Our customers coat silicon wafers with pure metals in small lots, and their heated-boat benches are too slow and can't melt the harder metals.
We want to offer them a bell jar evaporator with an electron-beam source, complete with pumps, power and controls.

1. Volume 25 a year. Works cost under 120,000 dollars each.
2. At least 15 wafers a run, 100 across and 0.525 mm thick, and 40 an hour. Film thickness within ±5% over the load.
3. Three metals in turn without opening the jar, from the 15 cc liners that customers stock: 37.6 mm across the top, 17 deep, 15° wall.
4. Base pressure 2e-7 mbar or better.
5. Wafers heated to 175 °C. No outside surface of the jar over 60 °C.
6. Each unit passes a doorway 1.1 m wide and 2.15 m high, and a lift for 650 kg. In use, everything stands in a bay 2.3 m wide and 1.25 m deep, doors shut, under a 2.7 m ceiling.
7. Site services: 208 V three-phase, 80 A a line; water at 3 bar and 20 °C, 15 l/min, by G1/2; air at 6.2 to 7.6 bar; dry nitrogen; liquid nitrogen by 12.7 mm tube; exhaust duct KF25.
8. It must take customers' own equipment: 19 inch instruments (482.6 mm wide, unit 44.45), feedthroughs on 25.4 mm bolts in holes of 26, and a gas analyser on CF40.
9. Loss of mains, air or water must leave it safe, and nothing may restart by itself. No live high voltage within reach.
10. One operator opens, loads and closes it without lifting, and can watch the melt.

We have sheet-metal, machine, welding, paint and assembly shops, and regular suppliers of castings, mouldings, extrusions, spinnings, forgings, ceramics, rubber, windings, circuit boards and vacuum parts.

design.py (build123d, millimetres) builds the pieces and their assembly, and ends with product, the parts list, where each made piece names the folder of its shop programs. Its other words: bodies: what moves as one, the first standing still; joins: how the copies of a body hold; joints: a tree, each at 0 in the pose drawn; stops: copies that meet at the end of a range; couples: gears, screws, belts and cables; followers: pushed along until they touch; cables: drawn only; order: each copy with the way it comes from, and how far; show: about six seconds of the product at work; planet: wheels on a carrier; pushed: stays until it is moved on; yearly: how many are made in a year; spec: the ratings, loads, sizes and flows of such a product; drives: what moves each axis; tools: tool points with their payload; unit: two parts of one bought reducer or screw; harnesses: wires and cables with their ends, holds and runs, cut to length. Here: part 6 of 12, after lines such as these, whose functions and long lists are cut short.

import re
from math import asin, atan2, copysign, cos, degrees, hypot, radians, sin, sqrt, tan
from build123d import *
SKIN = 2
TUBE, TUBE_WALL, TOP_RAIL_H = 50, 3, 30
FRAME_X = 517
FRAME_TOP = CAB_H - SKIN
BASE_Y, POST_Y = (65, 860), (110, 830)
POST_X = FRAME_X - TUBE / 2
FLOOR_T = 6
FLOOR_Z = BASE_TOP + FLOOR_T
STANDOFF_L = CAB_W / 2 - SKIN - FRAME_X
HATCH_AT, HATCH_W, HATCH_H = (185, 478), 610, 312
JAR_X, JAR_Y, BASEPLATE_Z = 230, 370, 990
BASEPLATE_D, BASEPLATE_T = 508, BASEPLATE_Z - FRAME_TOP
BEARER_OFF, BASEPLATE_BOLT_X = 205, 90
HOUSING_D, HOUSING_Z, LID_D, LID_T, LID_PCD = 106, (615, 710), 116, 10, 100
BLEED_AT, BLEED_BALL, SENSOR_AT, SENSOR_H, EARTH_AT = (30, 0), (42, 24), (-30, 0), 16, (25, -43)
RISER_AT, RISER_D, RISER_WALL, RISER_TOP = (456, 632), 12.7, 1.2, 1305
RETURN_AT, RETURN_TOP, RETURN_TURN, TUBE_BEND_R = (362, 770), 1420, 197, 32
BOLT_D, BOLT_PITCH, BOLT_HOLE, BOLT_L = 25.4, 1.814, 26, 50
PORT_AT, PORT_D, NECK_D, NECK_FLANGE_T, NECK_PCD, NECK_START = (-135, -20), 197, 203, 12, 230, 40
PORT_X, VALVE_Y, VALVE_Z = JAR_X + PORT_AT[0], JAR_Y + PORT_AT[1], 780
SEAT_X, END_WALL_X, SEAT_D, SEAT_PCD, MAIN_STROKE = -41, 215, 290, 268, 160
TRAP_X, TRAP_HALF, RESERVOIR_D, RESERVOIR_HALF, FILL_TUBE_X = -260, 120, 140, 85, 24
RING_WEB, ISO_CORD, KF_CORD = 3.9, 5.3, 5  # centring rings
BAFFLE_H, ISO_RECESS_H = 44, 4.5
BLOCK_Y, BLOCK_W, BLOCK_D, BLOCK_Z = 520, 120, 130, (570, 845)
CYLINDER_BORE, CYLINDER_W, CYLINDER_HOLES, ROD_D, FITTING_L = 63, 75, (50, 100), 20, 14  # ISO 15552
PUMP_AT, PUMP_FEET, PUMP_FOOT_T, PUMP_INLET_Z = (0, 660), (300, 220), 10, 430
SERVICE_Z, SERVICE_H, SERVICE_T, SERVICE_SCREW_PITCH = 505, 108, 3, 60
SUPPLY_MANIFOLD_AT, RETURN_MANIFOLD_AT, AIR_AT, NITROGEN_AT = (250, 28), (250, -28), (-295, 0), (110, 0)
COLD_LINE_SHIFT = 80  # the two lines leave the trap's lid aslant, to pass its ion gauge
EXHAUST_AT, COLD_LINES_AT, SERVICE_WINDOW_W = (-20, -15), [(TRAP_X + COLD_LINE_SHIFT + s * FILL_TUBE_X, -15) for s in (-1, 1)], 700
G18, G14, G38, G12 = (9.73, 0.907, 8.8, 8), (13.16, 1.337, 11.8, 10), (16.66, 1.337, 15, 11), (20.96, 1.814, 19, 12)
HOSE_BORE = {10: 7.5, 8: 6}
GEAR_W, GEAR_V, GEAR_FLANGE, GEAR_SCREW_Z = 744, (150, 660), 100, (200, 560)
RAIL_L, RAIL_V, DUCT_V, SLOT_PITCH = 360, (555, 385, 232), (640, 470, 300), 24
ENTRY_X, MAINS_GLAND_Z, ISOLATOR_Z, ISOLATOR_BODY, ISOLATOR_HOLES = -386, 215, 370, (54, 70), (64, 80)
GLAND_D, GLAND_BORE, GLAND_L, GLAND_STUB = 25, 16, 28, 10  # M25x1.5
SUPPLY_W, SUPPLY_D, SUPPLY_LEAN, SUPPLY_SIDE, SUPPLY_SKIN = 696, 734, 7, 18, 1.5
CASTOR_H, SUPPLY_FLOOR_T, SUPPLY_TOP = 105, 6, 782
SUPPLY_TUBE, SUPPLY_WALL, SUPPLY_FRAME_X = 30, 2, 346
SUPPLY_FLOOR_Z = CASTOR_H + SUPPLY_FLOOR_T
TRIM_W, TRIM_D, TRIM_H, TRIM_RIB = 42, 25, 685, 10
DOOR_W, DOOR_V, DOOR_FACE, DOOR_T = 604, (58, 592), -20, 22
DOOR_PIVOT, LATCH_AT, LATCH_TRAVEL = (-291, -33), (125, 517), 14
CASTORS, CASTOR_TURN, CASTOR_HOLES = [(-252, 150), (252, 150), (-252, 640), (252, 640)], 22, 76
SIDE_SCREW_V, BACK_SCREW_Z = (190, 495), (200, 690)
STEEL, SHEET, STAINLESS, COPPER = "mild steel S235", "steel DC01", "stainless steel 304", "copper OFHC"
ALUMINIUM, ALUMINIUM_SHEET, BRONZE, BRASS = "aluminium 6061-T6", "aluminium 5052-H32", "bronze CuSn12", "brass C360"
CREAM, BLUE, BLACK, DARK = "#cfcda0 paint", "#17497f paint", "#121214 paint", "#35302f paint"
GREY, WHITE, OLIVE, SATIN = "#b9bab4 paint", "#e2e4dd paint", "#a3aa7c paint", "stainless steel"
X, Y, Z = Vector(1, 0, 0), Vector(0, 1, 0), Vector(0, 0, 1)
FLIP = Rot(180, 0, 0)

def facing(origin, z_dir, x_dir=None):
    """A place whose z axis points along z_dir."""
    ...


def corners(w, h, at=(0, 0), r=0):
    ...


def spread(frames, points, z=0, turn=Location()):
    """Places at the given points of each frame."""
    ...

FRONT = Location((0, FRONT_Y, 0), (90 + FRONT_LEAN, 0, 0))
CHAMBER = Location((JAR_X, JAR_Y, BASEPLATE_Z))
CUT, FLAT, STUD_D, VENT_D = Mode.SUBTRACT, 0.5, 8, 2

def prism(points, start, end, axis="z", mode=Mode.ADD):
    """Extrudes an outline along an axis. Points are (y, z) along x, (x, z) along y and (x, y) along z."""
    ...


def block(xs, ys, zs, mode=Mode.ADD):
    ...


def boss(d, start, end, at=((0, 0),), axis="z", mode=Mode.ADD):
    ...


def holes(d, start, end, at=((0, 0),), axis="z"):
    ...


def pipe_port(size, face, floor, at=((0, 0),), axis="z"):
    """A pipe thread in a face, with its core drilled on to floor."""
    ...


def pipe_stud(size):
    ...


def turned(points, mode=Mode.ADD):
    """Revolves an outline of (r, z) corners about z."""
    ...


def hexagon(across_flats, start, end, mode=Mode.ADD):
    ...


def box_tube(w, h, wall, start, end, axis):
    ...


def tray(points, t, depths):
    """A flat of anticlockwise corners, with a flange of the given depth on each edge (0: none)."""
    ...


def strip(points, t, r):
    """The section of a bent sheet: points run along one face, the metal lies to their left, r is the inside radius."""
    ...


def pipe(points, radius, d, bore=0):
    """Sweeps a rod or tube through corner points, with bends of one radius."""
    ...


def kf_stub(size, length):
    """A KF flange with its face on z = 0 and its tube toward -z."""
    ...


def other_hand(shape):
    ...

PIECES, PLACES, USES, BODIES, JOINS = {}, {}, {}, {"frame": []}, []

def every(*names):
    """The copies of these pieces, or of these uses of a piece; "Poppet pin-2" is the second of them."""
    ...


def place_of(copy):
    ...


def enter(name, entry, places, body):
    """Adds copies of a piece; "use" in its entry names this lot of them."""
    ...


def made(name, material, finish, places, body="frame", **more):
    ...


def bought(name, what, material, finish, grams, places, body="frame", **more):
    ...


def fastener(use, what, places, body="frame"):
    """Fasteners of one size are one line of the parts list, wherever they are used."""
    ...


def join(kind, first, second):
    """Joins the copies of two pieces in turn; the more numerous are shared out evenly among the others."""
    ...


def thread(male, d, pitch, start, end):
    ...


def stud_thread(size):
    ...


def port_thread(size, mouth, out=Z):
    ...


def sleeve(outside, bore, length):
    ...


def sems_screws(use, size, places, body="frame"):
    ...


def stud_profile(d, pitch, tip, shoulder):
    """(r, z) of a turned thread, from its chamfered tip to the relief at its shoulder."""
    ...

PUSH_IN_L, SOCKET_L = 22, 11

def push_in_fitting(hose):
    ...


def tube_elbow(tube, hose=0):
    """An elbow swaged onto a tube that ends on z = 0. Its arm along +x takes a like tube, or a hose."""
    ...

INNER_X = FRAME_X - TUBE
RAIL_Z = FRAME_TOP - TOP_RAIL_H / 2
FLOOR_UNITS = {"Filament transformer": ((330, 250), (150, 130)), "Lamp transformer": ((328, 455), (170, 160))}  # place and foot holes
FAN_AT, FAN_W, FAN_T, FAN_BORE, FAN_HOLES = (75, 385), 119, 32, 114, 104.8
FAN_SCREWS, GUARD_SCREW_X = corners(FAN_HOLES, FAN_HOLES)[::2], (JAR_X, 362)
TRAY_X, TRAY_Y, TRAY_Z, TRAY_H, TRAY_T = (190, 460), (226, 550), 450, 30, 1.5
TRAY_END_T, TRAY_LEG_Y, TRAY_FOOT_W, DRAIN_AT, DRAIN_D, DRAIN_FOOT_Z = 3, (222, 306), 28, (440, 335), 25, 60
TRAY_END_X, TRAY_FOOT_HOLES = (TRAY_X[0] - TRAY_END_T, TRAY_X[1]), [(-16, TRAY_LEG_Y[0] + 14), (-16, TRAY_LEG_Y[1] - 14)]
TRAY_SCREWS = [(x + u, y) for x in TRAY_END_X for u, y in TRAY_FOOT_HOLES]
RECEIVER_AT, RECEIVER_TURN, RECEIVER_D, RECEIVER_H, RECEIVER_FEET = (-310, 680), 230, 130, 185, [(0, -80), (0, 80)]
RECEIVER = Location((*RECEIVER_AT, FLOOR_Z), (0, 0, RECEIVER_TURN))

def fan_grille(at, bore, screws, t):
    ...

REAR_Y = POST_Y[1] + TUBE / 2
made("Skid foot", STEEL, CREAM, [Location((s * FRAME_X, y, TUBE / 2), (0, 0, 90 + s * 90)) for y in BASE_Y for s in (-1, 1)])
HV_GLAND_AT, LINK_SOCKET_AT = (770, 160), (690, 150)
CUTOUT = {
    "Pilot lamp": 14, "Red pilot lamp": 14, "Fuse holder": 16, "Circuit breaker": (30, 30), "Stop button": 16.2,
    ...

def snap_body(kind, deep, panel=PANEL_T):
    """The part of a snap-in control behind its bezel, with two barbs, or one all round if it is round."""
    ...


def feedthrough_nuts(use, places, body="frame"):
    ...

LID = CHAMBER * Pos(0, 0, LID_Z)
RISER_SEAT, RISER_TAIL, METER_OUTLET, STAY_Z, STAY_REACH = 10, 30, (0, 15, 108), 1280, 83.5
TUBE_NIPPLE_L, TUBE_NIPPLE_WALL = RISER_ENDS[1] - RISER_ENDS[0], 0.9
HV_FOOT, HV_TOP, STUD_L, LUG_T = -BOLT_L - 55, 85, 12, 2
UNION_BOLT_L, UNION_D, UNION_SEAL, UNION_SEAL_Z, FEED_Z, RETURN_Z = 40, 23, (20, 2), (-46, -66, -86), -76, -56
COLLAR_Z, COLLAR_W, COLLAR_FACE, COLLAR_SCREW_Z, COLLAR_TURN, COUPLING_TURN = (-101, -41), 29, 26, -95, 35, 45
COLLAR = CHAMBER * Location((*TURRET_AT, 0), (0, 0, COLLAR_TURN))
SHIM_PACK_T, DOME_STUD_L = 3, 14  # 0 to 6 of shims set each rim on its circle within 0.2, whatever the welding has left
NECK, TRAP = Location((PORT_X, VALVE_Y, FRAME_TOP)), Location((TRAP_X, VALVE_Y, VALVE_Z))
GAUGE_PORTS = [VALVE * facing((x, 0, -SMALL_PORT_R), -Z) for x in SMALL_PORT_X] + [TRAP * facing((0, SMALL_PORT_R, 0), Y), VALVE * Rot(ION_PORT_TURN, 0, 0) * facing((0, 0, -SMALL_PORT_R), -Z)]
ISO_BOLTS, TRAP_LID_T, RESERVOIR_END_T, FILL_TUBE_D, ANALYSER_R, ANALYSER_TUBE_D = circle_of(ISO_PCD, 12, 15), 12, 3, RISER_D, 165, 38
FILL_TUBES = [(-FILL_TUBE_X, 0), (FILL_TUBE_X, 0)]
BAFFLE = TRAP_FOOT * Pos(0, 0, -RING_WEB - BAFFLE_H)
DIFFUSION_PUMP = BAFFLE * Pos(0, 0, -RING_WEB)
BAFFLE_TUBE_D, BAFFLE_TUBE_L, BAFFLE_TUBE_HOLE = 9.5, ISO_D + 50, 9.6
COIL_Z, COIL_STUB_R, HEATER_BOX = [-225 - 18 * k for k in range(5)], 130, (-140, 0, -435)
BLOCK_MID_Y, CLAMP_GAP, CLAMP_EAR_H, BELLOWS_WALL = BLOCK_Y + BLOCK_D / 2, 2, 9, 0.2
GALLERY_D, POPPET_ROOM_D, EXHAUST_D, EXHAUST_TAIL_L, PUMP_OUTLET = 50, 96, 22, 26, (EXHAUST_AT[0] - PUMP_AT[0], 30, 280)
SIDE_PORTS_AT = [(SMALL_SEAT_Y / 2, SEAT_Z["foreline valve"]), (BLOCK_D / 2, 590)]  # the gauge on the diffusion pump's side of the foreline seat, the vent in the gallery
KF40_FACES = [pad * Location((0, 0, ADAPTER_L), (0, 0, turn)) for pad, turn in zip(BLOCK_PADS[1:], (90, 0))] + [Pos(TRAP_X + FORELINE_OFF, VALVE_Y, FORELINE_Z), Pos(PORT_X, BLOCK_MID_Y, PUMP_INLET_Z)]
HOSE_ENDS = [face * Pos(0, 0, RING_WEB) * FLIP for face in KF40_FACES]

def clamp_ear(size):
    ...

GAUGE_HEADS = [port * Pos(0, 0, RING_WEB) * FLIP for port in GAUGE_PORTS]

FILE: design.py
fastener("Pump bolt", "ISO4762 M10x25", spread(PLACES["Vane pump"], corners(*PUMP_FEET), PUMP_FOOT_T))  # set with thread locker
fastener("Pump nut", "ISO4032 M10", spread(PLACES["Vane pump"], corners(*PUMP_FEET), -FLOOR_T, FLIP))
join("weld", "Pump nut", "Floor plate")
bought("Foreline hose", "stainless bellows hose KF40 x 400", STAINLESS, SATIN, 450, Pos(HOSE_ENDS[0].position))
bought("Pump bellows", "stainless bellows KF40 x 82", STAINLESS, SATIN, 150, Pos(HOSE_ENDS[3].position), flexible=True)
bought("KF40 ring", "KF40 centring ring with FKM O-ring", "rubber FKM", "black rubber", 15, spread(KF40_FACES, [(0, 0)], RING_WEB / 2))
bought("KF25 ring", "KF25 centring ring with FKM O-ring", "rubber FKM", "black rubber", 9, spread(GAUGE_PORTS, [(0, 0)], RING_WEB / 2))
for size, grams in ((40, 38), (25, 30)):
    bought(f"KF{size} clamp", f"half of a two-screw KF{size} clamp", ALUMINIUM, "aluminium", grams, [face * Rot(0, 0, turn) for face in PLACES[f"KF{size} ring"] for turn in (0, 180)],
           threads=[thread(False, 5, 0.8, (-clamp_ear(size), CLAMP_GAP / 2, 0), (-clamp_ear(size), CLAMP_EAR_H, 0))])
fastener("KF clamp screw", "ISO4762 M5x16", [half * facing((clamp_ear(size), CLAMP_EAR_H, 0), Y) for size in (40, 25) for half in PLACES[f"KF{size} clamp"]])
bought("Rough gauge", "thermocouple vacuum gauge tube KF25", STAINLESS, SATIN, 120, GAUGE_HEADS[0])
bought("Vent valve", "solenoid vent valve KF25, 24 V 8 W", STAINLESS, SATIN, 420, GAUGE_HEADS[1])
SIDE_PORTS = [facing((PORT_X - BLOCK_W / 2, BLOCK_Y + y, z), -X) for y, z in SIDE_PORTS_AT]
bought("Foreline gauge", "thermocouple vacuum gauge tube G1/8 with face seal", STAINLESS, SATIN, 90, SIDE_PORTS[0], threads=[stud_thread(G18)])
bought("Pump vent valve", "normally open solenoid vent valve G1/8 with face seal and 5 s delay, 24 V 4 W", STAINLESS, SATIN, 150, SIDE_PORTS[1], threads=[stud_thread(G18)])  # the foreline valve shuts first
bought("Ion gauge", "hot-filament ion gauge tube KF25", STAINLESS, SATIN, 300, GAUGE_HEADS[2:])
for pair in (("Poppet pin", "Valve poppet"), ("Poppet pin", "Small cylinder rod")):
    join("press", *pair)
KF_JOINTS = [("Hose adapter-1", "Foreline hose"), ("Hose adapter-2", "Pump bellows"), ("Diffusion pump", "Foreline hose"), ("Vane pump", "Pump bellows"),
             ("Gauge port-1", "Rough gauge"), ("Gauge port-2", "Vent valve"), ("Gauge port-3", "Ion gauge-1"), ("Gauge port-4", "Ion gauge-2")]
for k, half in enumerate(every("KF40 clamp", "KF25 clamp")):
    for flange in KF_JOINTS[k // 2]:
        join("clamp", half, flange)

# ---------------------------------------------------------------- water, air, nitrogen and exhaust

SERVICES = facing((0, REAR_Y, SERVICE_Z), -Y)
SERVICE_SCREWS, MANIFOLD_SCREWS, REGULATOR_SCREWS = corners(2 * POST_X, SERVICE_SCREW_PITCH), [(-50, 0), (50, 0)], [(-14, -14), (14, 14)]
MANIFOLD_L, MANIFOLD_W, MANIFOLD_GALLERY_Z, COCK_L, COCK_PLUG_Z, FLOW_SWITCH_L, REGULATOR_W = 150, 40, 22, 42, 16, 52, 40
BRANCHES = {"pump water": (-45, 0), "crystal water": (-15, 0), "gun water": (15, 0), "jar water": (45, 0)}
COLD_DROP_Y, EXHAUST_FLANGE_Z, EXHAUST_THREAD_L = 510, 22, 17


def make_service_plate():
    with BuildPart() as part:
        tray(corners(2 * FRAME_X, SERVICE_H), SERVICE_T, (22, 0, 22, 0))
        holes(5.5, -SERVICE_T, 0, SERVICE_SCREWS + [(u + x, v + y) for u, v in (SUPPLY_MANIFOLD_AT, RETURN_MANIFOLD_AT) for x, y in MANIFOLD_SCREWS])
        holes(4.5, -SERVICE_T, 0, [(u + x, v + y) for u, v in (AIR_AT, NITROGEN_AT) for x, y in REGULATOR_SCREWS])
        holes(32, -SERVICE_T, 0, [SUPPLY_MANIFOLD_AT, RETURN_MANIFOLD_AT])
        holes(20.5, -SERVICE_T, 0, [AIR_AT, NITROGEN_AT])
        holes(GLAND_D + 0.5, -SERVICE_T, 0, COLD_LINES_AT)
        holes(BOLT_HOLE, -SERVICE_T, 0, [EXHAUST_AT])
    return part.part


def make_water_manifold():
    """Water comes in at the back by G1/2, and leaves a plugged gallery by four G1/4."""
    with BuildPart() as part:
        block((-MANIFOLD_L / 2, MANIFOLD_L / 2), (-MANIFOLD_W / 2, MANIFOLD_W / 2), (0, MANIFOLD_W))
        pipe_port(G38, MANIFOLD_L / 2, -53, [(0, MANIFOLD_GALLERY_Z)], "x")
        pipe_port(G12, 0, MANIFOLD_GALLERY_Z)
        pipe_port(G14, MANIFOLD_W, MANIFOLD_GALLERY_Z, list(BRANCHES.values()))
        holes(5, 0, 8.5, MANIFOLD_SCREWS)
    return part.part


def make_gallery_plug():
    with BuildPart() as part:
        pipe_stud(G38)
        boss(22, 0, 4)
        hexagon(8, -3, 4, CUT)
    return part.part


def inline_body(length):
    """A body that screws into G1/4 and has G1/4 at its other end."""
    pipe_stud(G14)
    prism(corners(22, 22, r=3), 0, length)
    holes(8, -10, length)
    pipe_port(G14, length, length - 12)


def make_water_cock():
    with BuildPart() as part:
        inline_body(COCK_L)
        holes(15.1, -7.05, 7.05, [(0, COCK_PLUG_Z)], "y")
        holes(7.1, 0, 11, [(0, COCK_PLUG_Z)], "y")
    return part.part


def make_cock_plug():
    with BuildPart() as part:
        boss(15, -7, 7)
        boss(7, 7, 12)
        prism(corners(9, 26, (0, -8), 4), 12, 19)
        holes(8, -8, 8, axis="y")
    return part.part


def make_gun_flow_switch():
    with BuildPart() as part:
        inline_body(FLOW_SWITCH_L)
        prism(corners(14, 30, (0, 22), 3), -20, -11, "y")
    return part.part


def make_large_hose_fitting():
    return push_in_fitting(10)


def make_small_hose_fitting():
    return push_in_fitting(8)


def make_gas_regulator():
    """Gas comes in through the plate and leaves toward +z. The knob stands up, and the filter bowl hangs down."""
    half, middle = REGULATOR_W / 2, [(0, REGULATOR_W / 2)]
    with BuildPart() as part:
        prism(corners(REGULATOR_W, REGULATOR_W, r=2), 0, REGULATOR_W)
        boss(34, half, half + 22, middle, "y")
        boss(28, half + 22, half + 50, middle, "y")
        boss(34, -half - 65, -half, middle, "y")
        boss(12, half, half + 6, middle, "x")
        boss(38, half + 6, half + 24, middle, "x")  # pressure gauge
        pipe_port(G14, 0, half - 4)
        pipe_port(G14, REGULATOR_W, half + 4)
        holes(6, 0, REGULATOR_W)
        holes(4, 0, 8, REGULATOR_SCREWS)
    return part.part


def make_exhaust_bulkhead():  # KF25 outside, hose tail inside
    tail, r = -EXHAUST_THREAD_L - EXHAUST_TAIL_L, EXHAUST_D / 2
    with BuildPart() as part:
        with Locations((0, 0, EXHAUST_FLANGE_Z)):
            add(kf_stub(25, EXHAUST_FLANGE_Z - 3))
        turned([(r - 2.5, 3), (17, 3), (17, 0), *stud_profile(BOLT_D, BOLT_PITCH, -EXHAUST_THREAD_L, 0)[::-1], (r, -EXHAUST_THREAD_L), (r, tail + 3), (r - 1, tail), (r - 2.5, tail)])
    return part.part


EXHAUST = SERVICES * Pos(*EXHAUST_AT, -SERVICE_T) * FLIP
EXHAUST_CUFFS = [Pos(*PUMP_AT, FLOOR_Z) * Pos(PUMP_OUTLET), EXHAUST * Pos(0, 0, -EXHAUST_THREAD_L - 1) * FLIP]


def make_exhaust_hose():
    end = EXHAUST_CUFFS[1].position - EXHAUST_CUFFS[0].position
    with BuildPart() as part:
        pipe([(0, 0, 0), (0, 0, end.Z), tuple(end)], 60, EXHAUST_D + 8, EXHAUST_D - 0.6)
        with Locations(*[EXHAUST_CUFFS[0].inverse() * cuff * Pos(0, 0, 6) for cuff in EXHAUST_CUFFS]):
            add(hose_clip())
    return part.part


def hose_clip():
    with BuildPart() as part:
        boss(EXHAUST_D + 9.6, 0, 9)
        block((EXHAUST_D / 2, EXHAUST_D / 2 + 13), (-9, 9), (0, 9))
        holes(EXHAUST_D + 6, 0, 9)
    return part.part


COLD_RUN = Vector(COLD_LINE_SHIFT, COLD_DROP_Y - VALVE_Y)
FILL_TOPS = spread(TRAP, FILL_TUBES, RESERVOIR_HALF + TUBE_NIPPLE_L, Rot(0, 0, degrees(atan2(COLD_RUN.Y, COLD_RUN.X))))


def cold_line_path(short=0):
    """The corners of a liquid nitrogen line, from the top of its fill tube to the service plate. One line fills the trap, the other lets it boil off."""
    x, y, z = (FILL_TOPS[0].inverse() * SERVICES * Pos(*COLD_LINES_AT[0], SOCKET_L + short)).position
    drop = COLD_RUN.length
    return [(PUSH_IN_L - SOCKET_L + short, 0, SOCKET_L), (drop, 0, SOCKET_L), (drop, 0, z), (x, y, z)]


def make_cold_line():
    with BuildPart() as part:
        pipe(cold_line_path(), TUBE_BEND_R, FILL_TUBE_D, FILL_TUBE_D - 2 * RISER_WALL)
    return part.part


def make_lagging():
    with BuildPart() as part:
        pipe(cold_line_path(SOCKET_L + 4), TUBE_BEND_R, 28, FILL_TUBE_D)
    return part.part


def make_cold_elbow():
    return tube_elbow(FILL_TUBE_D)


def make_cold_bulkhead():
    with BuildPart() as part:
        hexagon(30, 0, 2 * SOCKET_L)
        boss(GLAND_D, -2 * SOCKET_L, 0)
        holes(FILL_TUBE_D - 2 * RISER_WALL, -SOCKET_L, SOCKET_L)
        for s in (-1, 1):
            holes(FILL_TUBE_D, s * SOCKET_L, 2 * s * SOCKET_L)
    return part.part


def lock_nuts(use, places):
    bought("Gland nut", "lock nut M25x1.5", BRASS, "nickel", 10, places, use=use, threads=[thread(False, GLAND_D, 1.5, 0, 5)])


def make_cooling_elbow():
    return tube_elbow(BAFFLE_TUBE_D, 10)


MANIFOLDS, REGULATORS = spread(SERVICES, [SUPPLY_MANIFOLD_AT, RETURN_MANIFOLD_AT]), spread(SERVICES, [AIR_AT, NITROGEN_AT])
FEEDS = dict(zip(BRANCHES, spread(MANIFOLDS[0], BRANCHES.values(), MANIFOLD_W + COCK_L)))
RETURNS = {branch: MANIFOLDS[1] * Pos(*at, MANIFOLD_W + FLOW_SWITCH_L * (branch == "gun water")) for branch, at in BRANCHES.items()}
HOSE_FITTINGS = {
    "Large hose fitting": {"pump feed": FEEDS["pump water"], "gun feed": FEEDS["gun water"], "pump return": RETURNS["pump water"], "gun return": RETURNS["gun water"],
                           "gun in": COLLAR * facing((0, -COLLAR_FACE, FEED_Z), -Y), "gun out": COLLAR * facing((COLLAR_FACE, 0, RETURN_Z), X)},
    "Small hose fitting": {"crystal feed": FEEDS["crystal water"], "jar feed": FEEDS["jar water"], "crystal return": RETURNS["crystal water"], "jar return": RETURNS["jar water"],
                           "air": REGULATORS[0] * Pos(0, 0, REGULATOR_W), "nitrogen": REGULATORS[1] * Pos(0, 0, REGULATOR_W), "meter": place_of("Flow meter-1") * facing(METER_OUTLET, Y)},
}
# In the water's order: baffle in and out, pump coil in and out
COOLING_ENDS = [BAFFLE * facing((0, BAFFLE_TUBE_L / 2, BAFFLE_H / 2), Y, -Z), BAFFLE * facing((0, -BAFFLE_TUBE_L / 2, BAFFLE_H / 2), -Y, -Z),
                DIFFUSION_PUMP * facing((0, -COIL_STUB_R, COIL_Z[0]), -Y, X + Z), DIFFUSION_PUMP * facing((0, COIL_STUB_R, COIL_Z[-1]), Y, X + Z)]
WATER_COCK = "mini ball valve G1/4 with lever"
made("Service plate", STEEL, CREAM, SERVICES)
sems_screws("Service plate screw", "M5x10", spread(SERVICES, SERVICE_SCREWS, -SERVICE_T, FLIP))
made("Water manifold", BRASS, "brass", MANIFOLDS)
sems_screws("Water manifold screw", "M5x10", spread(MANIFOLDS, MANIFOLD_SCREWS, -SERVICE_T, FLIP))
bought("Gallery plug", "screw plug G3/8 with sealing ring", "brass CW617N", "brass", 25, [manifold * facing((MANIFOLD_L / 2, 0, MANIFOLD_GALLERY_Z), X) for manifold in MANIFOLDS], threads=[stud_thread(G38)])
bought("Water cock", WATER_COCK, "brass CW617N", "nickel", 120, spread(MANIFOLDS[0], BRANCHES.values(), MANIFOLD_W), threads=[stud_thread(G14), port_thread(G14, (0, 0, COCK_L))])
bought("Cock plug", WATER_COCK, "brass CW617N", "nickel", 15, [cock * facing((0, 0, COCK_PLUG_Z), Y) for cock in PLACES["Water cock"]], list(BRANCHES))
bought("Gun flow switch", "in-line water flow switch G1/4, 24 V, makes at 6 l/min", "brass CW617N", "brass", 160, MANIFOLDS[1] * Pos(*BRANCHES["gun water"], MANIFOLD_W),
       threads=[stud_thread(G14), port_thread(G14, (0, 0, FLOW_SWITCH_L))])
for name, size in zip(HOSE_FITTINGS, HOSE_BORE):
    bought(name, f"push-in fitting G1/4 for hose {size}", "brass CW617N", "nickel", 25, list(HOSE_FITTINGS[name].values()), threads=[stud_thread(G14)])
bought("Cooling elbow", "compression elbow 9.5 to push-in 10", "brass CW617N", "brass", 50, COOLING_ENDS)
REGULATOR_THREADS = [port_thread(G14, (0, 0, 0), -Z), port_thread(G14, (0, 0, REGULATOR_W))] + [thread(False, 4, 0.7, (x, y, 0), (x, y, 8)) for x, y in REGULATOR_SCREWS]
for use, place in zip(("Air regulator", "Nitrogen regulator"), REGULATORS):
    bought("Gas regulator", "filter regulator G1/4 with locking knob, 0.1 to 8 bar", "zinc", "dark grey paint", 280, place, use=use, threads=REGULATOR_THREADS)
sems_screws("Regulator screw", "M4x8", spread(REGULATORS, REGULATOR_SCREWS, -SERVICE_T, FLIP))
made("Exhaust bulkhead", STAINLESS, SATIN, EXHAUST)
feedthrough_nuts("Exhaust nut", SERVICES * Pos(*EXHAUST_AT))
bought("Exhaust hose", "moulded elbow hose 22 x 4 with two fitted worm-drive clips", "rubber NBR", "black rubber", 125, EXHAUST_CUFFS[0])
made("Cold line", STAINLESS, SATIN, FILL_TOPS)
bought("Lagging", "self-adhesive foam lagging tape, wound 8 thick", "foam", "black rubber", 30, FILL_TOPS)
bought("Cold elbow", "compression elbow 12.7", STAINLESS, SATIN, 70, FILL_TOPS)
bought("Cold bulkhead", "compression bulkhead union 12.7, M25x1.5", STAINLESS, SATIN, 170, spread(SERVICES, COLD_LINES_AT), threads=[thread(True, GLAND_D, 1.5, -SERVICE_T, -2 * SOCKET_L)])
lock_nuts("Bulkhead nut", spread(SERVICES, COLD_LINES_AT, -SERVICE_T, FLIP))
for pair in (("Cold elbow", "Fill tube"), ("Cold elbow", "Cold line"), ("Cold bulkhead", "Cold line"), *zip(every("Cooling elbow"), ["Baffle tube"] * 2 + ["Diffusion pump"] * 2)):
    join("crimp", *pair)
join("glue", "Lagging", "Cold line")
for name in ("Vane pump", "Exhaust bulkhead"):
    join("press", "Exhaust hose", name)

# ---------------------------------------------------------------- drip tray and air receiver

RECEIVER_FOOT_T, RECEIVER_PORTS, RECEIVER_OUTLET, CHECK_VALVE_L, AIR_SWITCH_L = 4, [(-25, 0), (25, 0)], (RECEIVER_D / 2 + 6, 0, 60), 40, 58


def make_drip_tray():
    """Under all the gun's water joints, and over the terminals of both transformers."""
    with BuildPart() as part:
        prism(strip([(TRAY_Y[0], TRAY_H), (TRAY_Y[0], 0), (TRAY_Y[1], 0), (TRAY_Y[1], TRAY_H)], TRAY_T, TRAY_T), *TRAY_X, "x")
        holes(DRAIN_D, 0, TRAY_T, [DRAIN_AT])
    return part.part


def make_tray_end():
    """Welded across the tray, it runs on down as a leg."""
    t, floor = TRAY_END_T, FLOOR_Z - TRAY_Z
    with BuildPart() as part:
        prism(strip([(-TRAY_FOOT_W, floor), (t, floor), (t, 0)], t, t), *TRAY_LEG_Y, "y")
        prism([(TRAY_LEG_Y[0], -70), (TRAY_LEG_Y[1], -70), (TRAY_Y[1] + 4, -4, 3), (TRAY_Y[1] + 4, TRAY_H + 2, 3), (TRAY_LEG_Y[0], TRAY_H + 2, 3)], 0, t, "x")
        holes(6.6, floor, floor + t, TRAY_FOOT_HOLES)
    return part.part


def make_tray_drain():  # takes 9 l/min out through the floor before the tray is full
    return sleeve(DRAIN_D, DRAIN_D - 2 * TRAY_T, TRAY_Z + TRAY_T - DRAIN_FOOT_Z)


def make_air_receiver():
    """Behind its check valve it keeps the air that shuts the main valve: 1100 N at the seat, from the 5 bar at which its switch drops the machine."""
    r, (reach, _, outlet) = RECEIVER_D / 2, RECEIVER_OUTLET
    with BuildPart() as part:
        prism(corners(50, 2 * RECEIVER_FEET[1][1] + 20, r=8), 0, RECEIVER_FOOT_T)
        turned([(0, RECEIVER_FOOT_T), (r, RECEIVER_FOOT_T, 20), (r, RECEIVER_H - 8, 20), (0, RECEIVER_H - 8)])
        boss(24, RECEIVER_H - 10, RECEIVER_H, RECEIVER_PORTS)
        boss(24, 0, reach, [(0, outlet)], "x")
        turned([(0, RECEIVER_FOOT_T + 2), (r - 2, RECEIVER_FOOT_T + 2, 18), (r - 2, RECEIVER_H - 10, 18), (0, RECEIVER_H - 10)], CUT)
        boss(16, RECEIVER_H, RECEIVER_H + CHECK_VALVE_L, RECEIVER_PORTS[:1])
        holes(HOSE_BORE[8], RECEIVER_H / 2, RECEIVER_H + CHECK_VALVE_L, RECEIVER_PORTS[:1])
        boss(28, RECEIVER_H, RECEIVER_H + AIR_SWITCH_L, RECEIVER_PORTS[1:])
        pipe_port(G14, reach, 0, [(0, outlet)], "x")
        holes(6.6, 0, RECEIVER_FOOT_T, RECEIVER_FEET)
    return part.part


made("Drip tray", STAINLESS, SATIN, Pos(0, 0, TRAY_Z))
made("Tray end", STAINLESS, SATIN, [Pos(x, 0, TRAY_Z) for x in TRAY_END_X])
made("Tray drain", STAINLESS, SATIN, Pos(*DRAIN_AT, DRAIN_FOOT_Z))
fastener("Tray screw", "ISO4762 M6x10", spread(Location(), TRAY_SCREWS, FLOOR_Z + TRAY_END_T))
for name in ("Tray end", "Tray drain"):
    join("weld", name, "Drip tray")
bought("Air receiver", "air reserve unit: receiver 2 l, 16 bar, with inlet check valve for hose 8, and pressure switch 24 V 1 A that opens under 5 bar", STAINLESS, SATIN, 1900, RECEIVER,
       threads=[port_thread(G14, RECEIVER_OUTLET, X)])
enter("Small hose fitting", {**PIECES["Small hose fitting"], "use": "Receiver fitting"}, RECEIVER * facing(RECEIVER_OUTLET, X), "frame")
fastener("Receiver screw", "ISO4762 M6x10", spread(RECEIVER, RECEIVER_FEET, RECEIVER_FOOT_T))


# ---------------------------------------------------------------- switchgear in the cabinet

# The gear plate stands off the left posts. The switchgear faces the left lower panel, the solenoid island the pumps, and the isolator the rear.
GEAR_Y = sum(POST_Y) / 2
GEAR = facing((STANDOFF_L - INNER_X, GEAR_Y, 0), -X, -Y)
GEAR_INSIDE = GEAR * facing((0, 0, -SKIN), -Z, -X)
ENTRY = facing((ENTRY_X, GEAR_Y + GEAR_W / 2 + 2 * SKIN, 0), Y, -X)
GEAR_SCREWS = [(y - GEAR_Y, z) for y in POST_Y for z in GEAR_SCREW_Z]
RAIL_H, RAIL_SCREWS, DUCT_W, DUCT_H, DUCT_WALL, WIRE_H = 7.5, [(-172, 0), (172, 0)], 40, 80, 1.5, 30
RAILS = spread(GEAR, [(0, v) for v in RAIL_V]) + [GEAR_INSIDE * Pos(130, 330)]
DUCTS, FEED_GLAND_AT = spread(GEAR, [(0, v) for v in DUCT_V]), (-290, 490)
ISLAND_PORTS, ISLAND_INLET = [(u, v) for u in (-39, -13, 13, 39) for v in (-10, 10)], (40, -40 - FITTING_L, 22)
# Rail units: width, height and depth
RAIL_UNITS = {"Breaker bank": (144, 85, 70), "Power controller": (45, 85, 85), "Control supply": (55, 85, 85), "Contactor": (45, 78, 86), "Terminal block": (71, 50, 45),
              "Earth block": (35, 50, 60), "Solenoid island": (110, 80, 60), "Supply breaker": (90, 85, 70), "Safety relay": (35, 85, 85)}
EARTH_CLAMPS = [(0, 36), *[(u, 26) for u in (-10.5, -3.5, 3.5, 10.5)], *[(u, 17) for u in range(-14, 15, 7)]]
RELAY_CLAMPS = [(u, z) for z in (20, 30) for u in range(-14, 15, 7)]  # in pairs: supply, first channel, second channel, feedback, output
FILAMENT_CORE_H, LAMP_CORE_H, BUSHING_H, TAP_SOCKET_L, FILAMENT_BOOTS, PRIMARY_BOX = 170, 250, 45, 25, [(-55, 0), (55, 0), (0, 0)], (25, 50, 75)
# One bracket brings an interlock switch to the same distance from the hatch and, turned over, from the supply's door
BRACKET_STEP = (TRIM_D + SUPPLY_TUBE + DOOR_FACE - 2 * SKIN) / 2
SWITCH_REACH, SWITCH_L = BRACKET_STEP + SKIN, 26
# The earthed guard round the gun's two terminals hangs on the front bearer, in the cabinet's own sizes
GUARD_X, GUARD_Y, GUARD_Z = (172, 335), (JAR_Y - BEARER_OFF + TUBE / 2, 280), (847, FRAME_TOP - 1)
GUARD_EARS, GUARD_LID_X, GUARD_LID_SCREWS, GUARD_GLAND_Y, GUARD_GLAND_Z = (250, 382), (228, 420), [(238, 900), (362, 862)], (256, 216), 880


def isolator_cutout(place):
    with Locations(place):
        Box(ISOLATOR_BODY[0] + 1, ISOLATOR_BODY[1] + 1, 4 * SKIN, mode=CUT)
        with Locations(*corners(*ISOLATOR_HOLES)):
            Cylinder(2, 4 * SKIN, mode=CUT)


def make_gear_plate():
    entry, half, (low, high) = GEAR.inverse() * ENTRY, GEAR_W / 2, GEAR_V
    with BuildPart() as part:
        tray([(-half, low), (half, low), (half, high - 80), (half - 100, high), (-half, high)], SKIN, (0, 0, 0, 0, GEAR_FLANGE))
        holes(5.5, -SKIN, 0, GEAR_SCREWS)
        with Locations(*[GEAR.inverse() * screw for screw in spread(RAILS + DUCTS, RAIL_SCREWS)]):
            Cylinder(2, 4 * SKIN, mode=CUT)
        with Locations(Pos(*FEED_GLAND_AT), entry * Pos(0, MAINS_GLAND_Z)):
            Cylinder(GLAND_D / 2 + 0.25, 4 * SKIN, mode=CUT)
        isolator_cutout(entry * Pos(0, ISOLATOR_Z))
    return part.part


def make_din_rail():  # top-hat rail EN 60715, 35 x 7.5
    with BuildPart() as part:
        prism(strip([(-17.5, RAIL_H - 1), (-13.5, RAIL_H - 1), (-13.5, 0), (13.5, 0), (13.5, RAIL_H - 1), (17.5, RAIL_H - 1)], 1, 0.5), -RAIL_L / 2, RAIL_L / 2, "x")
        holes(4.5, 0, 1, RAIL_SCREWS)
    return part.part


def make_wiring_duct():
    with BuildPart() as part:
        block((-RAIL_L / 2, RAIL_L / 2), (-DUCT_W / 2, DUCT_W / 2), (0, DUCT_H))
        block((-RAIL_L / 2, RAIL_L / 2), (DUCT_WALL - DUCT_W / 2, DUCT_W / 2 - DUCT_WALL), (DUCT_WALL, DUCT_H - DUCT_WALL), CUT)
        with Locations((0, 0, DUCT_H / 2)), GridLocations(SLOT_PITCH, 0, RAIL_L // SLOT_PITCH, 1):
            Box(SLOT_PITCH / 2, DUCT_W, DUCT_H - 14, mode=CUT)
        holes(4.5, 0, DUCT_WALL, RAIL_SCREWS)
        holes(9, DUCT_H - DUCT_WALL, DUCT_H, RAIL_SCREWS)
    return part.part


def rail_unit(name, poles=0, lever=0):
    """A unit that snaps over the lips of a top-hat rail, whose face is z = 0, with the wells of its terminal screws and a row of levers at the given pitch."""
    w, h, deep = RAIL_UNITS[name]
    half = [(17.6, 0), (17.6, -1), (17, -1), (17.6, -4), (h / 2, -4), (h / 2, 0.7 * deep), (0.27 * h, 0.7 * deep), (0.27 * h, deep)]
    with BuildPart() as part:
        prism(half + [(-v, z) for v, z in half[::-1]], -w / 2, w / 2, "x")
        if poles:
            holes(4, 0.55 * deep, deep, [((k + 0.5) * w / poles - w / 2, s * 0.385 * h) for k in range(poles) for s in (-1, 1)])
        if lever:
            with Locations((0, 6, deep)), GridLocations(lever, 0, int(w / lever), 1):
                Box(lever - 6, 6, 16)
    return part.part


def make_breaker_bank():
    return rail_unit("Breaker bank", 8, 36)


def make_supply_breaker():
    return rail_unit("Supply breaker", 5, 18)


def make_safety_relay():
    return rail_unit("Safety relay", 5)


def make_power_controller():
    return rail_unit("Power controller", 4)


def make_contactor():
    return rail_unit("Contactor", 4)


def make_control_supply():
    return rail_unit("Control supply", 3)


def make_terminal_block():
    return rail_unit("Terminal block", 12)


def make_earth_block():
    return rail_unit("Earth block", 5)


def make_solenoid_island():
    deep = RAIL_UNITS["Solenoid island"][2]
    with BuildPart() as part:
        add(rail_unit("Solenoid island"))
        boss(12, deep, deep + FITTING_L, ISLAND_PORTS)
        boss(14, ISLAND_INLET[1], 0, [ISLAND_INLET[::2]], "y")
    return part.part


def make_main_isolator():
    with BuildPart() as part:
        prism(corners(ISOLATOR_HOLES[0] + 12, ISOLATOR_HOLES[1] + 12, r=5), 0, 3)
        prism(corners(*ISOLATOR_BODY, r=2), -62, 0)
        boss(52, 3, 14)
        prism(corners(14, 58, r=5), 14, 32)
        holes(4.5, 0, 3, corners(*ISOLATOR_HOLES))
    return part.part


def make_cable_gland():
    with BuildPart() as part:
        boss(GLAND_D, -GLAND_STUB, 0)
        hexagon(30, 0, 5)
        turned([(0, 5), (GLAND_D / 2, 5), (GLAND_D / 2, 10), (14, 10), (14, GLAND_L, 5), (0, GLAND_L)])
        hexagon(30, 10, 20)
        holes(GLAND_BORE, -GLAND_STUB, GLAND_L)
    return part.part


def make_gland_nut():
    with BuildPart() as part:
        hexagon(30, 0, 5)
        holes(GLAND_D, 0, 5)
    return part.part


def make_earth_stud():  # earthing weld stud M6; its wide flange is the bare seat of the lug
    with BuildPart() as part:
        boss(14, 0, 1)
        boss(6, 1, 1 + STUD_L)
    return part.part


def make_lug_nut():
    with BuildPart() as part:
        turned([(0, 0), (7, 0), (7, 1), (5, 2), (0, 2)])
        hexagon(10, 0, 6)
        holes(6, 0, 6)
    return part.part


def make_switch_bracket():
    with BuildPart() as part:
        prism(strip([(16, -BRACKET_STEP), (-22, -BRACKET_STEP), (-22, 0), (-64, 0)], SKIN, SKIN), -16, 16, "x")
        prism(corners(*CUTOUT["Interlock switch"]), -SWITCH_REACH, 0, mode=CUT)
    return part.part


def make_interlock_switch():
    with BuildPart() as part:
        prism(corners(24, 20, r=1), 0, 3)
        boss(7, 3, SWITCH_REACH)  # plunger, pressed home
        snap_body("Interlock switch", SWITCH_L, SKIN)
    return part.part


def make_terminal_guard():
    left, right, front, back = GUARD_X[0] + SKIN, GUARD_X[1] - SKIN, GUARD_Y[0], GUARD_Y[1] - SKIN
    with BuildPart() as part:
        prism(strip([(GUARD_EARS[0], front + SKIN), (left, front + SKIN), (left, back), (right, back), (right, front), (GUARD_EARS[1], front)], SKIN, SKIN), *GUARD_Z)
        block((0, 204), (248, VALVE_Y), (FRAME_TOP - NECK_FLANGE_T - 6, FRAME_TOP), CUT)  # round the valve's flange
        block((0, END_WALL_X + 2), (272, VALVE_Y), (0, 883), CUT)  # and over its body
        prism([(245, GUARD_Z[0]), (272, GUARD_Z[0]), (272, 877)], 0, left, "x", CUT)
        block((0, GUARD_EARS[1]), (front, front + 3 * SKIN), (0, GUARD_Z[0] + 3), CUT)  # clears the lid's bend
        holes(GLAND_D + 0.5, right, GUARD_X[1], [(y, GUARD_GLAND_Z) for y in GUARD_GLAND_Y], "x")
        holes(5.5, *GUARD_Y, [(x, RAIL_Z) for x in GUARD_SCREW_X], "y")
        holes(5, front, front + SKIN, GUARD_LID_SCREWS, "y")
    return part.part


def make_guard_lid():
    front, floor, bend = GUARD_Y[0], GUARD_Z[0], GUARD_Y[0] + SKIN
    with BuildPart() as part:
        prism(strip([(front + 20, floor), (front, floor), (front, FRAME_TOP - TOP_RAIL_H - 1)], SKIN, SKIN), *GUARD_LID_X, "x")
        prism([(GUARD_X[0], bend + 1), (GUARD_X[1], bend + 1), (GUARD_X[1], GUARD_Y[1]), (END_WALL_X + 2, GUARD_Y[1]), (END_WALL_X + 2, 244), (GUARD_X[0], 244)], floor - SKIN, floor)
        holes(5.5, front - SKIN, front, GUARD_LID_SCREWS, "y")
    return part.part


def transformer_foot(feet):
    """With the box of the primary's terminals on the side toward -x."""
    deep, w, z = PRIMARY_BOX
    prism(corners(feet[0] + 20, feet[1] + 20, r=4), 0, 3)
    prism(corners(w, w, (0, z), 4), -feet[0] / 2 - 5 - deep, -feet[0] / 2, "x")
    holes(6.6, 0, 3, corners(*feet))


def make_filament_transformer():
    feet = FLOOR_UNITS["Filament transformer"][1]
    with BuildPart() as part:
        prism(corners(feet[0] + 10, feet[1] - 20, r=12), 3, FILAMENT_CORE_H)
        transformer_foot(feet)
        boss(28, FILAMENT_CORE_H, FILAMENT_CORE_H + BUSHING_H + 15, FILAMENT_BOOTS)
        boss(22, 0, TAP_SOCKET_L, [(0, FILAMENT_CORE_H + BUSHING_H)], "y")
    return part.part


def make_lamp_transformer():
    feet = FLOOR_UNITS["Lamp transformer"][1]
    with BuildPart() as part:
        prism(corners(feet[0] + 10, feet[1] / 2), 3, LAMP_CORE_H)
        prism(corners(0.6 * feet[0], feet[1], r=18), 0.2 * LAMP_CORE_H, 0.8 * LAMP_CORE_H)
        transformer_foot(feet)
    return part.part


def make_cabinet_fan():  # blows in through the floor; the warm air of pumps and transformers leaves by the rear panel's slots
    with BuildPart() as part:
        prism(corners(FAN_W, FAN_W, r=5), 0, FAN_T)
        holes(FAN_BORE, 0, FAN_T)
        holes(4.5, 0, FAN_T, corners(FAN_HOLES, FAN_HOLES))
        boss(48, 4, FAN_T)
        with Locations((0, 0, FAN_T / 2 - 1)), PolarLocations(38, 5):
            Box(32, 28, 1.5, rotation=(35, 0, 0))
        with Locations((0, 0, FAN_T - 1.5)), PolarLocations(FAN_BORE / 4 + 2, 4, 45):
            Box(FAN_BORE / 2, 5, 3)
        for r in (34, 46):  # finger guard
            turned(corners(3, 3, (r, FAN_T - 1.5)))
    return part.part


def gland(use, place):
    bought("Cable gland", "cable gland M25x1.5 for cables of 11 to 17", BRASS, "nickel", 55, place, use=use, threads=[thread(True, GLAND_D, 1.5, 0, -GLAND_STUB)])
    lock_nuts(f"{use} nut", place * Pos(0, 0, -SKIN) * FLIP)


def isolator(use, place):
    bought("Main isolator", "three-pole panel isolator 240 V 63 A with a lockable handle", "PA6", "#b3261e plastic", 320, place, use=use)
    sems_screws(f"{use} screw", "M4x8", spread(place, corners(*ISOLATOR_HOLES), 3))


def lug_nuts(use, places, body="frame"):
    bought("Lug nut", "serrated flange lock nut M6, DIN 6923", STAINLESS, SATIN, 3, places, body, use=use, threads=[thread(False, 6, 1, 0, 6)])

def earth_stud(use, base, place, body="frame"):
    bought("Earth stud", "earthing weld stud M6x12, flange 14", STAINLESS, SATIN, 4, place, body, use=use, threads=[thread(True, 6, 1, 1, 1 + STUD_L)])
    lug_nuts(f"{use} nut", place * Pos(0, 0, 1 + LUG_T), body)
    join("weld", use, base)


def interlock(use, base, bracket, switch):
    made("Switch bracket", SHEET, BLACK, bracket, use=f"{use} bracket")
    bought("Interlock switch", "snap-in plunger interlock switch 24 V 5 A", "PA6", "black plastic", 12, switch, use=use)
    join("weld", every("Switch bracket")[-1], base)
    join("snap", every(use)[-1], every("Switch bracket")[-1])


def on_rail(name, rail, places, **more):
    what, grams = RAIL_UNIT_NAMES[name]
    bought(name, what, "PA6", "light grey plastic", grams, spread(place_of(rail), [(u, 0) for u in places], RAIL_H), **more)
    join("snap", more.get("use", name), rail)


def din_rails(use, places):
    bought("DIN rail", f"top-hat rail 35 x 7.5 x {RAIL_L}", SHEET, "zinc steel", 120, places, use=use)
    sems_screws(f"{use} screw", "M4x8", spread(places, RAIL_SCREWS, 1))


def stud_threads(studs, foot):
    return [thread(True, 6, 1, (*at, foot), (*at, foot + STUD_L)) for at in studs]


RAIL_UNIT_NAMES = {
    "Breaker bank": ("four two-pole rail circuit breakers 240 V 16 A on a comb busbar", 1020), "Power controller": ("phase-angle power controller 240 V 20 A, set by 0 to 10 V", 330),
    "Control supply": ("rail power supply 208 V to 24 V 100 W", 450), "Contactor": ("two-pole rail contactor 240 V 18 A with a break contact, coil 24 V", 360),
    "Terminal block": ("rail terminal strip, 12 ways, 32 A", 160), "Solenoid island": ("island of four 5/2 solenoid valves, 24 V 1 W each", 520),
    "Supply breaker": ("rail circuit breakers 240 V on a comb busbar: three-pole 32 A, curve D, and two-pole 10 A", 640),
    "Earth block": ("rail earth distribution block, one clamp of 16 mm2 and nine of 4 mm2", 120),
    "Safety relay": ("two-channel guard door safety relay with contactor feedback loop, 24 V 2 W, contacts 6 A", 220),
}
# The rail of each kind of unit, and its places along it
RAIL_LAYOUT = {"Breaker bank": (1, [-96]), "Power controller": (1, [0, 48]), "Control supply": (1, [120]), "Contactor": (2, range(-144, 145, 48)),
               "Terminal block": (3, range(-120, 97, 72)), "Earth block": (3, [149.5]), "Solenoid island": (4, [-40])}
made("Panel standoff", STEEL, CREAM, spread(GEAR_INSIDE, GEAR_SCREWS, -SKIN - STANDOFF_L), use="Gear standoff")
for k, standoff in enumerate(every("Gear standoff")):
    join("weld", standoff, f"Corner post-{k // 2 + 1}")
made("Gear plate", "galvanised steel DX51D", "zinc steel", GEAR)
sems_screws("Gear plate screw", "M5x10", spread(GEAR_INSIDE, GEAR_SCREWS))
din_rails("Gear rail", RAILS)
bought("Wiring duct", f"slotted wiring duct {DUCT_W} x {DUCT_H} x {RAIL_L} with lid", "PVC", "grey plastic", 150, DUCTS)
sems_screws("Duct screw", "M4x8", spread(DUCTS, RAIL_SCREWS, DUCT_WALL))
for name, (rail, places) in RAIL_LAYOUT.items():
    on_rail(name, f"Gear rail-{rail}", places, use=f"Gear {name}")
isolator("Cabinet isolator", ENTRY * Pos(0, ISOLATOR_Z))
gland("Mains gland", ENTRY * Pos(0, MAINS_GLAND_Z))
gland("Feed gland", GEAR * Pos(*FEED_GLAND_AT))
gland("Gun cable gland", place_of("Service panel") * Pos(*HV_GLAND_AT))
earth_stud("Mains earth", "Gear plate", GEAR_INSIDE * Pos(270, 260))
earth_stud("Feed earth", "Gear plate", GEAR * Pos(-290, DUCT_V[2]))
earth_stud("Front earth", "Lower front", FRONT * Pos(-300, 370, -SKIN) * FLIP)
earth_stud("Jar earth", "Crown lid", LID * Pos(*EARTH_AT, LID_T), "jar")
earth_stud("Baseplate earth", "Baseplate", CHAMBER * Pos(205, 115, -BASEPLATE_T) * FLIP)
HATCH_SWITCH = FRONT * Pos(HATCH_AT[0] - 40, HATCH_AT[1] - HATCH_H / 2 + 46, -SKIN)
interlock("Hatch switch", "Lower front", HATCH_SWITCH, HATCH_SWITCH * Pos(0, 0, -BRACKET_STEP))
bought("Filament transformer", "filament transformer 208 V to 12 V 70 A, 840 W, potted for 15 kV in an earthed can, with screened leads and a screened socket for its centre tap",
       "steel C45", "dark grey paint", 15000, Pos(*FLOOR_UNITS["Filament transformer"][0], FLOOR_Z))
bought("Lamp transformer", "isolating transformer 208 V to 240 V, 2000 W", "steel C45", "dark grey paint", 24000, Pos(*FLOOR_UNITS["Lamp transformer"][0], FLOOR_Z))
fastener("Transformer screw", "ISO4762 M6x10", [place for at, feet in FLOOR_UNITS.values() for place in spread(Pos(*at, FLOOR_Z), corners(*feet), 3)])
bought("Cabinet fan", f"axial fan {FAN_W} x {FAN_W} x {FAN_T}, 170 m3/h, 24 V 5 W", "PBT-GF30", "black plastic", 220, Pos(*FAN_AT, FLOOR_Z))

fastener("Fan screw", "ISO4762 M4x40", spread(PLACES["Cabinet fan"], FAN_SCREWS, FAN_T))
lug_nuts("Gun lead nut", spread(PLACES["High voltage feedthrough"], [(0, 0)], HV_FOOT - LUG_T, FLIP))
made("Terminal guard", SHEET, BLACK, Location())
made("Guard lid", SHEET, BLACK, Location())
sems_screws("Guard screw", "M5x10", [facing((x, GUARD_Y[0] + SKIN, RAIL_Z), Y) for x in GUARD_SCREW_X])
sems_screws("Guard lid screw", "M5x10", [facing((x, GUARD_Y[0] - SKIN, z), -Y) for x, z in GUARD_LID_SCREWS])
for k, y in enumerate(GUARD_GLAND_Y, 1):  # they clamp the leads' screens, and so earth the guard a second time
    gland(f"Guard gland {k}", facing((GUARD_X[1], y, GUARD_GLAND_Z), X, Z))
GUARD_SWITCH = facing((GUARD_EARS[1] + 24, GUARD_Y[0] + SKIN, 916), -Y, -Z)
interlock("Guard switch", "Terminal guard", GUARD_SWITCH, GUARD_SWITCH * Pos(0, 0, -BRACKET_STEP))

# ---------------------------------------------------------------- supply cabinet

SUPPLY_POST_X, SUPPLY_INNER_X = SUPPLY_FRAME_X - SUPPLY_TUBE / 2, SUPPLY_FRAME_X - SUPPLY_TUBE
SUPPLY_RAIL_Z, SUPPLY_POST_W = SUPPLY_TOP - SUPPLY_TUBE / 2, -TRIM_D - SUPPLY_TUBE / 2
CROSS_RAIL_Y, FRONT_RAIL_H, DOOR_GAP, TRIM_GROOVE, TRIM_SCREW_V = (-39, SUPPLY_D - SUPPLY_TUBE / 2), 50, SHIM_PACK_T, 5, (80, 580)
SUPPLY_TOP_SCREWS = [(x, y) for x in (-295, 295) for y in CROSS_RAIL_Y]
BACK_SCREWS = [(x, z) for x in (-SUPPLY_POST_X, SUPPLY_POST_X) for z in BACK_SCREW_Z]
DOOR_SCREWS = [(s * DOOR_PIVOT[0], v) for s in (1, -1) for v in (DOOR_V[0] + 18, DOOR_V[1] - 18)]
SIDE_SCREW_W, LATCH_CUTOUT, DOOR_STOP = -76, (24, 100), (25, 530, 5)
BACK_ISOLATOR_AT, BACK_GLANDS, BACK_FUSES, BACK_RAIL_Z = (-250, 545), [(-250, 400), (18, 422)], [(215, 545), (260, 545)], 545  # seen from behind
BACK_SOCKET_AT = (110, 622)
DOOR_SWITCHES = [(u, DOOR_V[1] - 44) for u in (230, 185)]  # one for each channel of the safety relay
CORE_AT, LIMB_W, CORE_T, WINDOW_W, WINDOW_H = (0, 400), 70, 90, 110, 275
LIMB_PITCH, CLAMP_BOLT_X, CLAMP_FOOT = LIMB_W + WINDOW_W, 230, (360, CORE_T + 54)
SUPPLY_UNITS = {"Regulator tube": ((-120, 140), (130, 110)), "Supply contactor": ((178, 104), (90, 70)), "Second contactor": ((178, 208), (90, 70)), "Dump relay": ((245, 630), (40, 70)),
                "Rectifier stack": ((-90, 630), (200, 70)), "Filter capacitor": ((120, 630), (130, 70)), "Meter resistor": ((230, 548), (40, 40))}  # place and foot holes
UNIT_SCREWS = {name: corners(*feet)[1::2] if feet[0] < 100 else corners(*feet) for name, (_, feet) in SUPPLY_UNITS.items()}  # the small units have two, crosswise
SUPPLY_FAN_AT, SUPPLY_FAN_BORE, SUPPLY_FAN_T, SUPPLY_FAN_SCREWS, UNIT_FOOT_T = (35, 150), 144, 51, [(0, -81), (0, 81)], 4


def supply_front_y(z, w):
    """Where the plane w in front of the trim's face passes the height z."""
    return -w / cos(radians(SUPPLY_LEAN)) - (z - CASTOR_H) * tan(radians(SUPPLY_LEAN))


def make_supply_floor():
    with BuildPart() as part:
        block((-SUPPLY_FRAME_X, SUPPLY_FRAME_X), (TRIM_D + 0.5, SUPPLY_D), (0, SUPPLY_FLOOR_T))
        holes(6, 0, SUPPLY_FLOOR_T, [p for at in CASTORS for p in corners(CASTOR_HOLES, CASTOR_HOLES, at)])
        holes(6, 0, SUPPLY_FLOOR_T, [(at[0] + x, at[1] + y) for name, (at, _) in SUPPLY_UNITS.items() for x, y in UNIT_SCREWS[name]])
        holes(8, 0, SUPPLY_FLOOR_T, corners(*CLAMP_FOOT, CORE_AT))
        fan_grille(SUPPLY_FAN_AT, SUPPLY_FAN_BORE, SUPPLY_FAN_SCREWS, SUPPLY_FLOOR_T)
    return part.part


def make_supply_front_post():
    length = (SUPPLY_TOP - SUPPLY_TUBE - SUPPLY_FLOOR_Z) / cos(radians(SUPPLY_LEAN))
    w, rise = SUPPLY_TUBE, SUPPLY_TUBE * tan(radians(SUPPLY_LEAN))
    with BuildPart() as part:
        box_tube(w, w, SUPPLY_WALL, -w, length + w, "y")
        prism([(-rise, -w), (length - rise, -w), (length + rise, w), (rise, w)], -w, w, "x", Mode.INTERSECT)
        holes(4, 0, w, [(0, v - FRONT_POST_V) for v in TRIM_SCREW_V])
    return part.part


def make_supply_rear_post():
    with BuildPart() as part:
        box_tube(SUPPLY_TUBE, SUPPLY_TUBE, SUPPLY_WALL, 0, SUPPLY_TOP - SUPPLY_TUBE - SUPPLY_FLOOR_Z, "z")
        holes(4, 0, SUPPLY_TUBE, [(0, z - SUPPLY_FLOOR_Z) for z in BACK_SCREW_Z], "y")
    return part.part


def make_supply_side_rail():
    w = SUPPLY_TUBE
    with BuildPart() as part:
        box_tube(w, w, SUPPLY_WALL, -100, SUPPLY_D, "y")
        prism([(-100, -w), *[(supply_front_y(SUPPLY_RAIL_Z + z, -TRIM_D), z) for z in (-w, w)], (-100, w)], -w, w, "x", CUT)
    return part.part


def make_supply_cross_rail():
    with BuildPart() as part:
        box_tube(SUPPLY_TUBE, SUPPLY_TUBE, SUPPLY_WALL, -SUPPLY_INNER_X, SUPPLY_INNER_X, "x")
        holes(4, 0, SUPPLY_TUBE, [(x, 0) for x, _ in SUPPLY_TOP_SCREWS[::2]])
    return part.part


def make_supply_front_rail():
    with BuildPart() as part:
        box_tube(FRONT_RAIL_H, SUPPLY_TUBE, SUPPLY_WALL, -SUPPLY_INNER_X, SUPPLY_INNER_X, "x")
        holes(6.2, -FRONT_RAIL_H, FRONT_RAIL_H, [(DOOR_PIVOT[0], DOOR_PIVOT[1] - SUPPLY_POST_W)], "y")
    return part.part


def trim_section(edge):
    """The ribbed trim profile, from its outer edge inward."""
    steps = [(0, -TRIM_D), (0, 0, 1.5), (TRIM_RIB, 0), (TRIM_RIB, -TRIM_GROOVE), (TRIM_W - TRIM_RIB, -TRIM_GROOVE), (TRIM_W - TRIM_RIB, 0), (TRIM_W, 0), (TRIM_W, -TRIM_D)]
    return [(edge - p[0], *p[1:]) for p in steps]


def make_right_trim():
    screws = [(SUPPLY_POST_X - SUPPLY_W / 2, v) for v in TRIM_SCREW_V]
    with BuildPart() as part:
        prism(trim_section(0), 0, TRIM_H, "y")
        prism([(0, TRIM_H), (-TRIM_W, TRIM_H), (-TRIM_W, TRIM_H - TRIM_W)], -TRIM_D, 0, mode=CUT)
        holes(4.5, -TRIM_D, 0, screws)
        holes(8, -TRIM_GROOVE - 5, 0, screws)
    return part.part


def make_left_trim():
    return other_hand(make_right_trim())
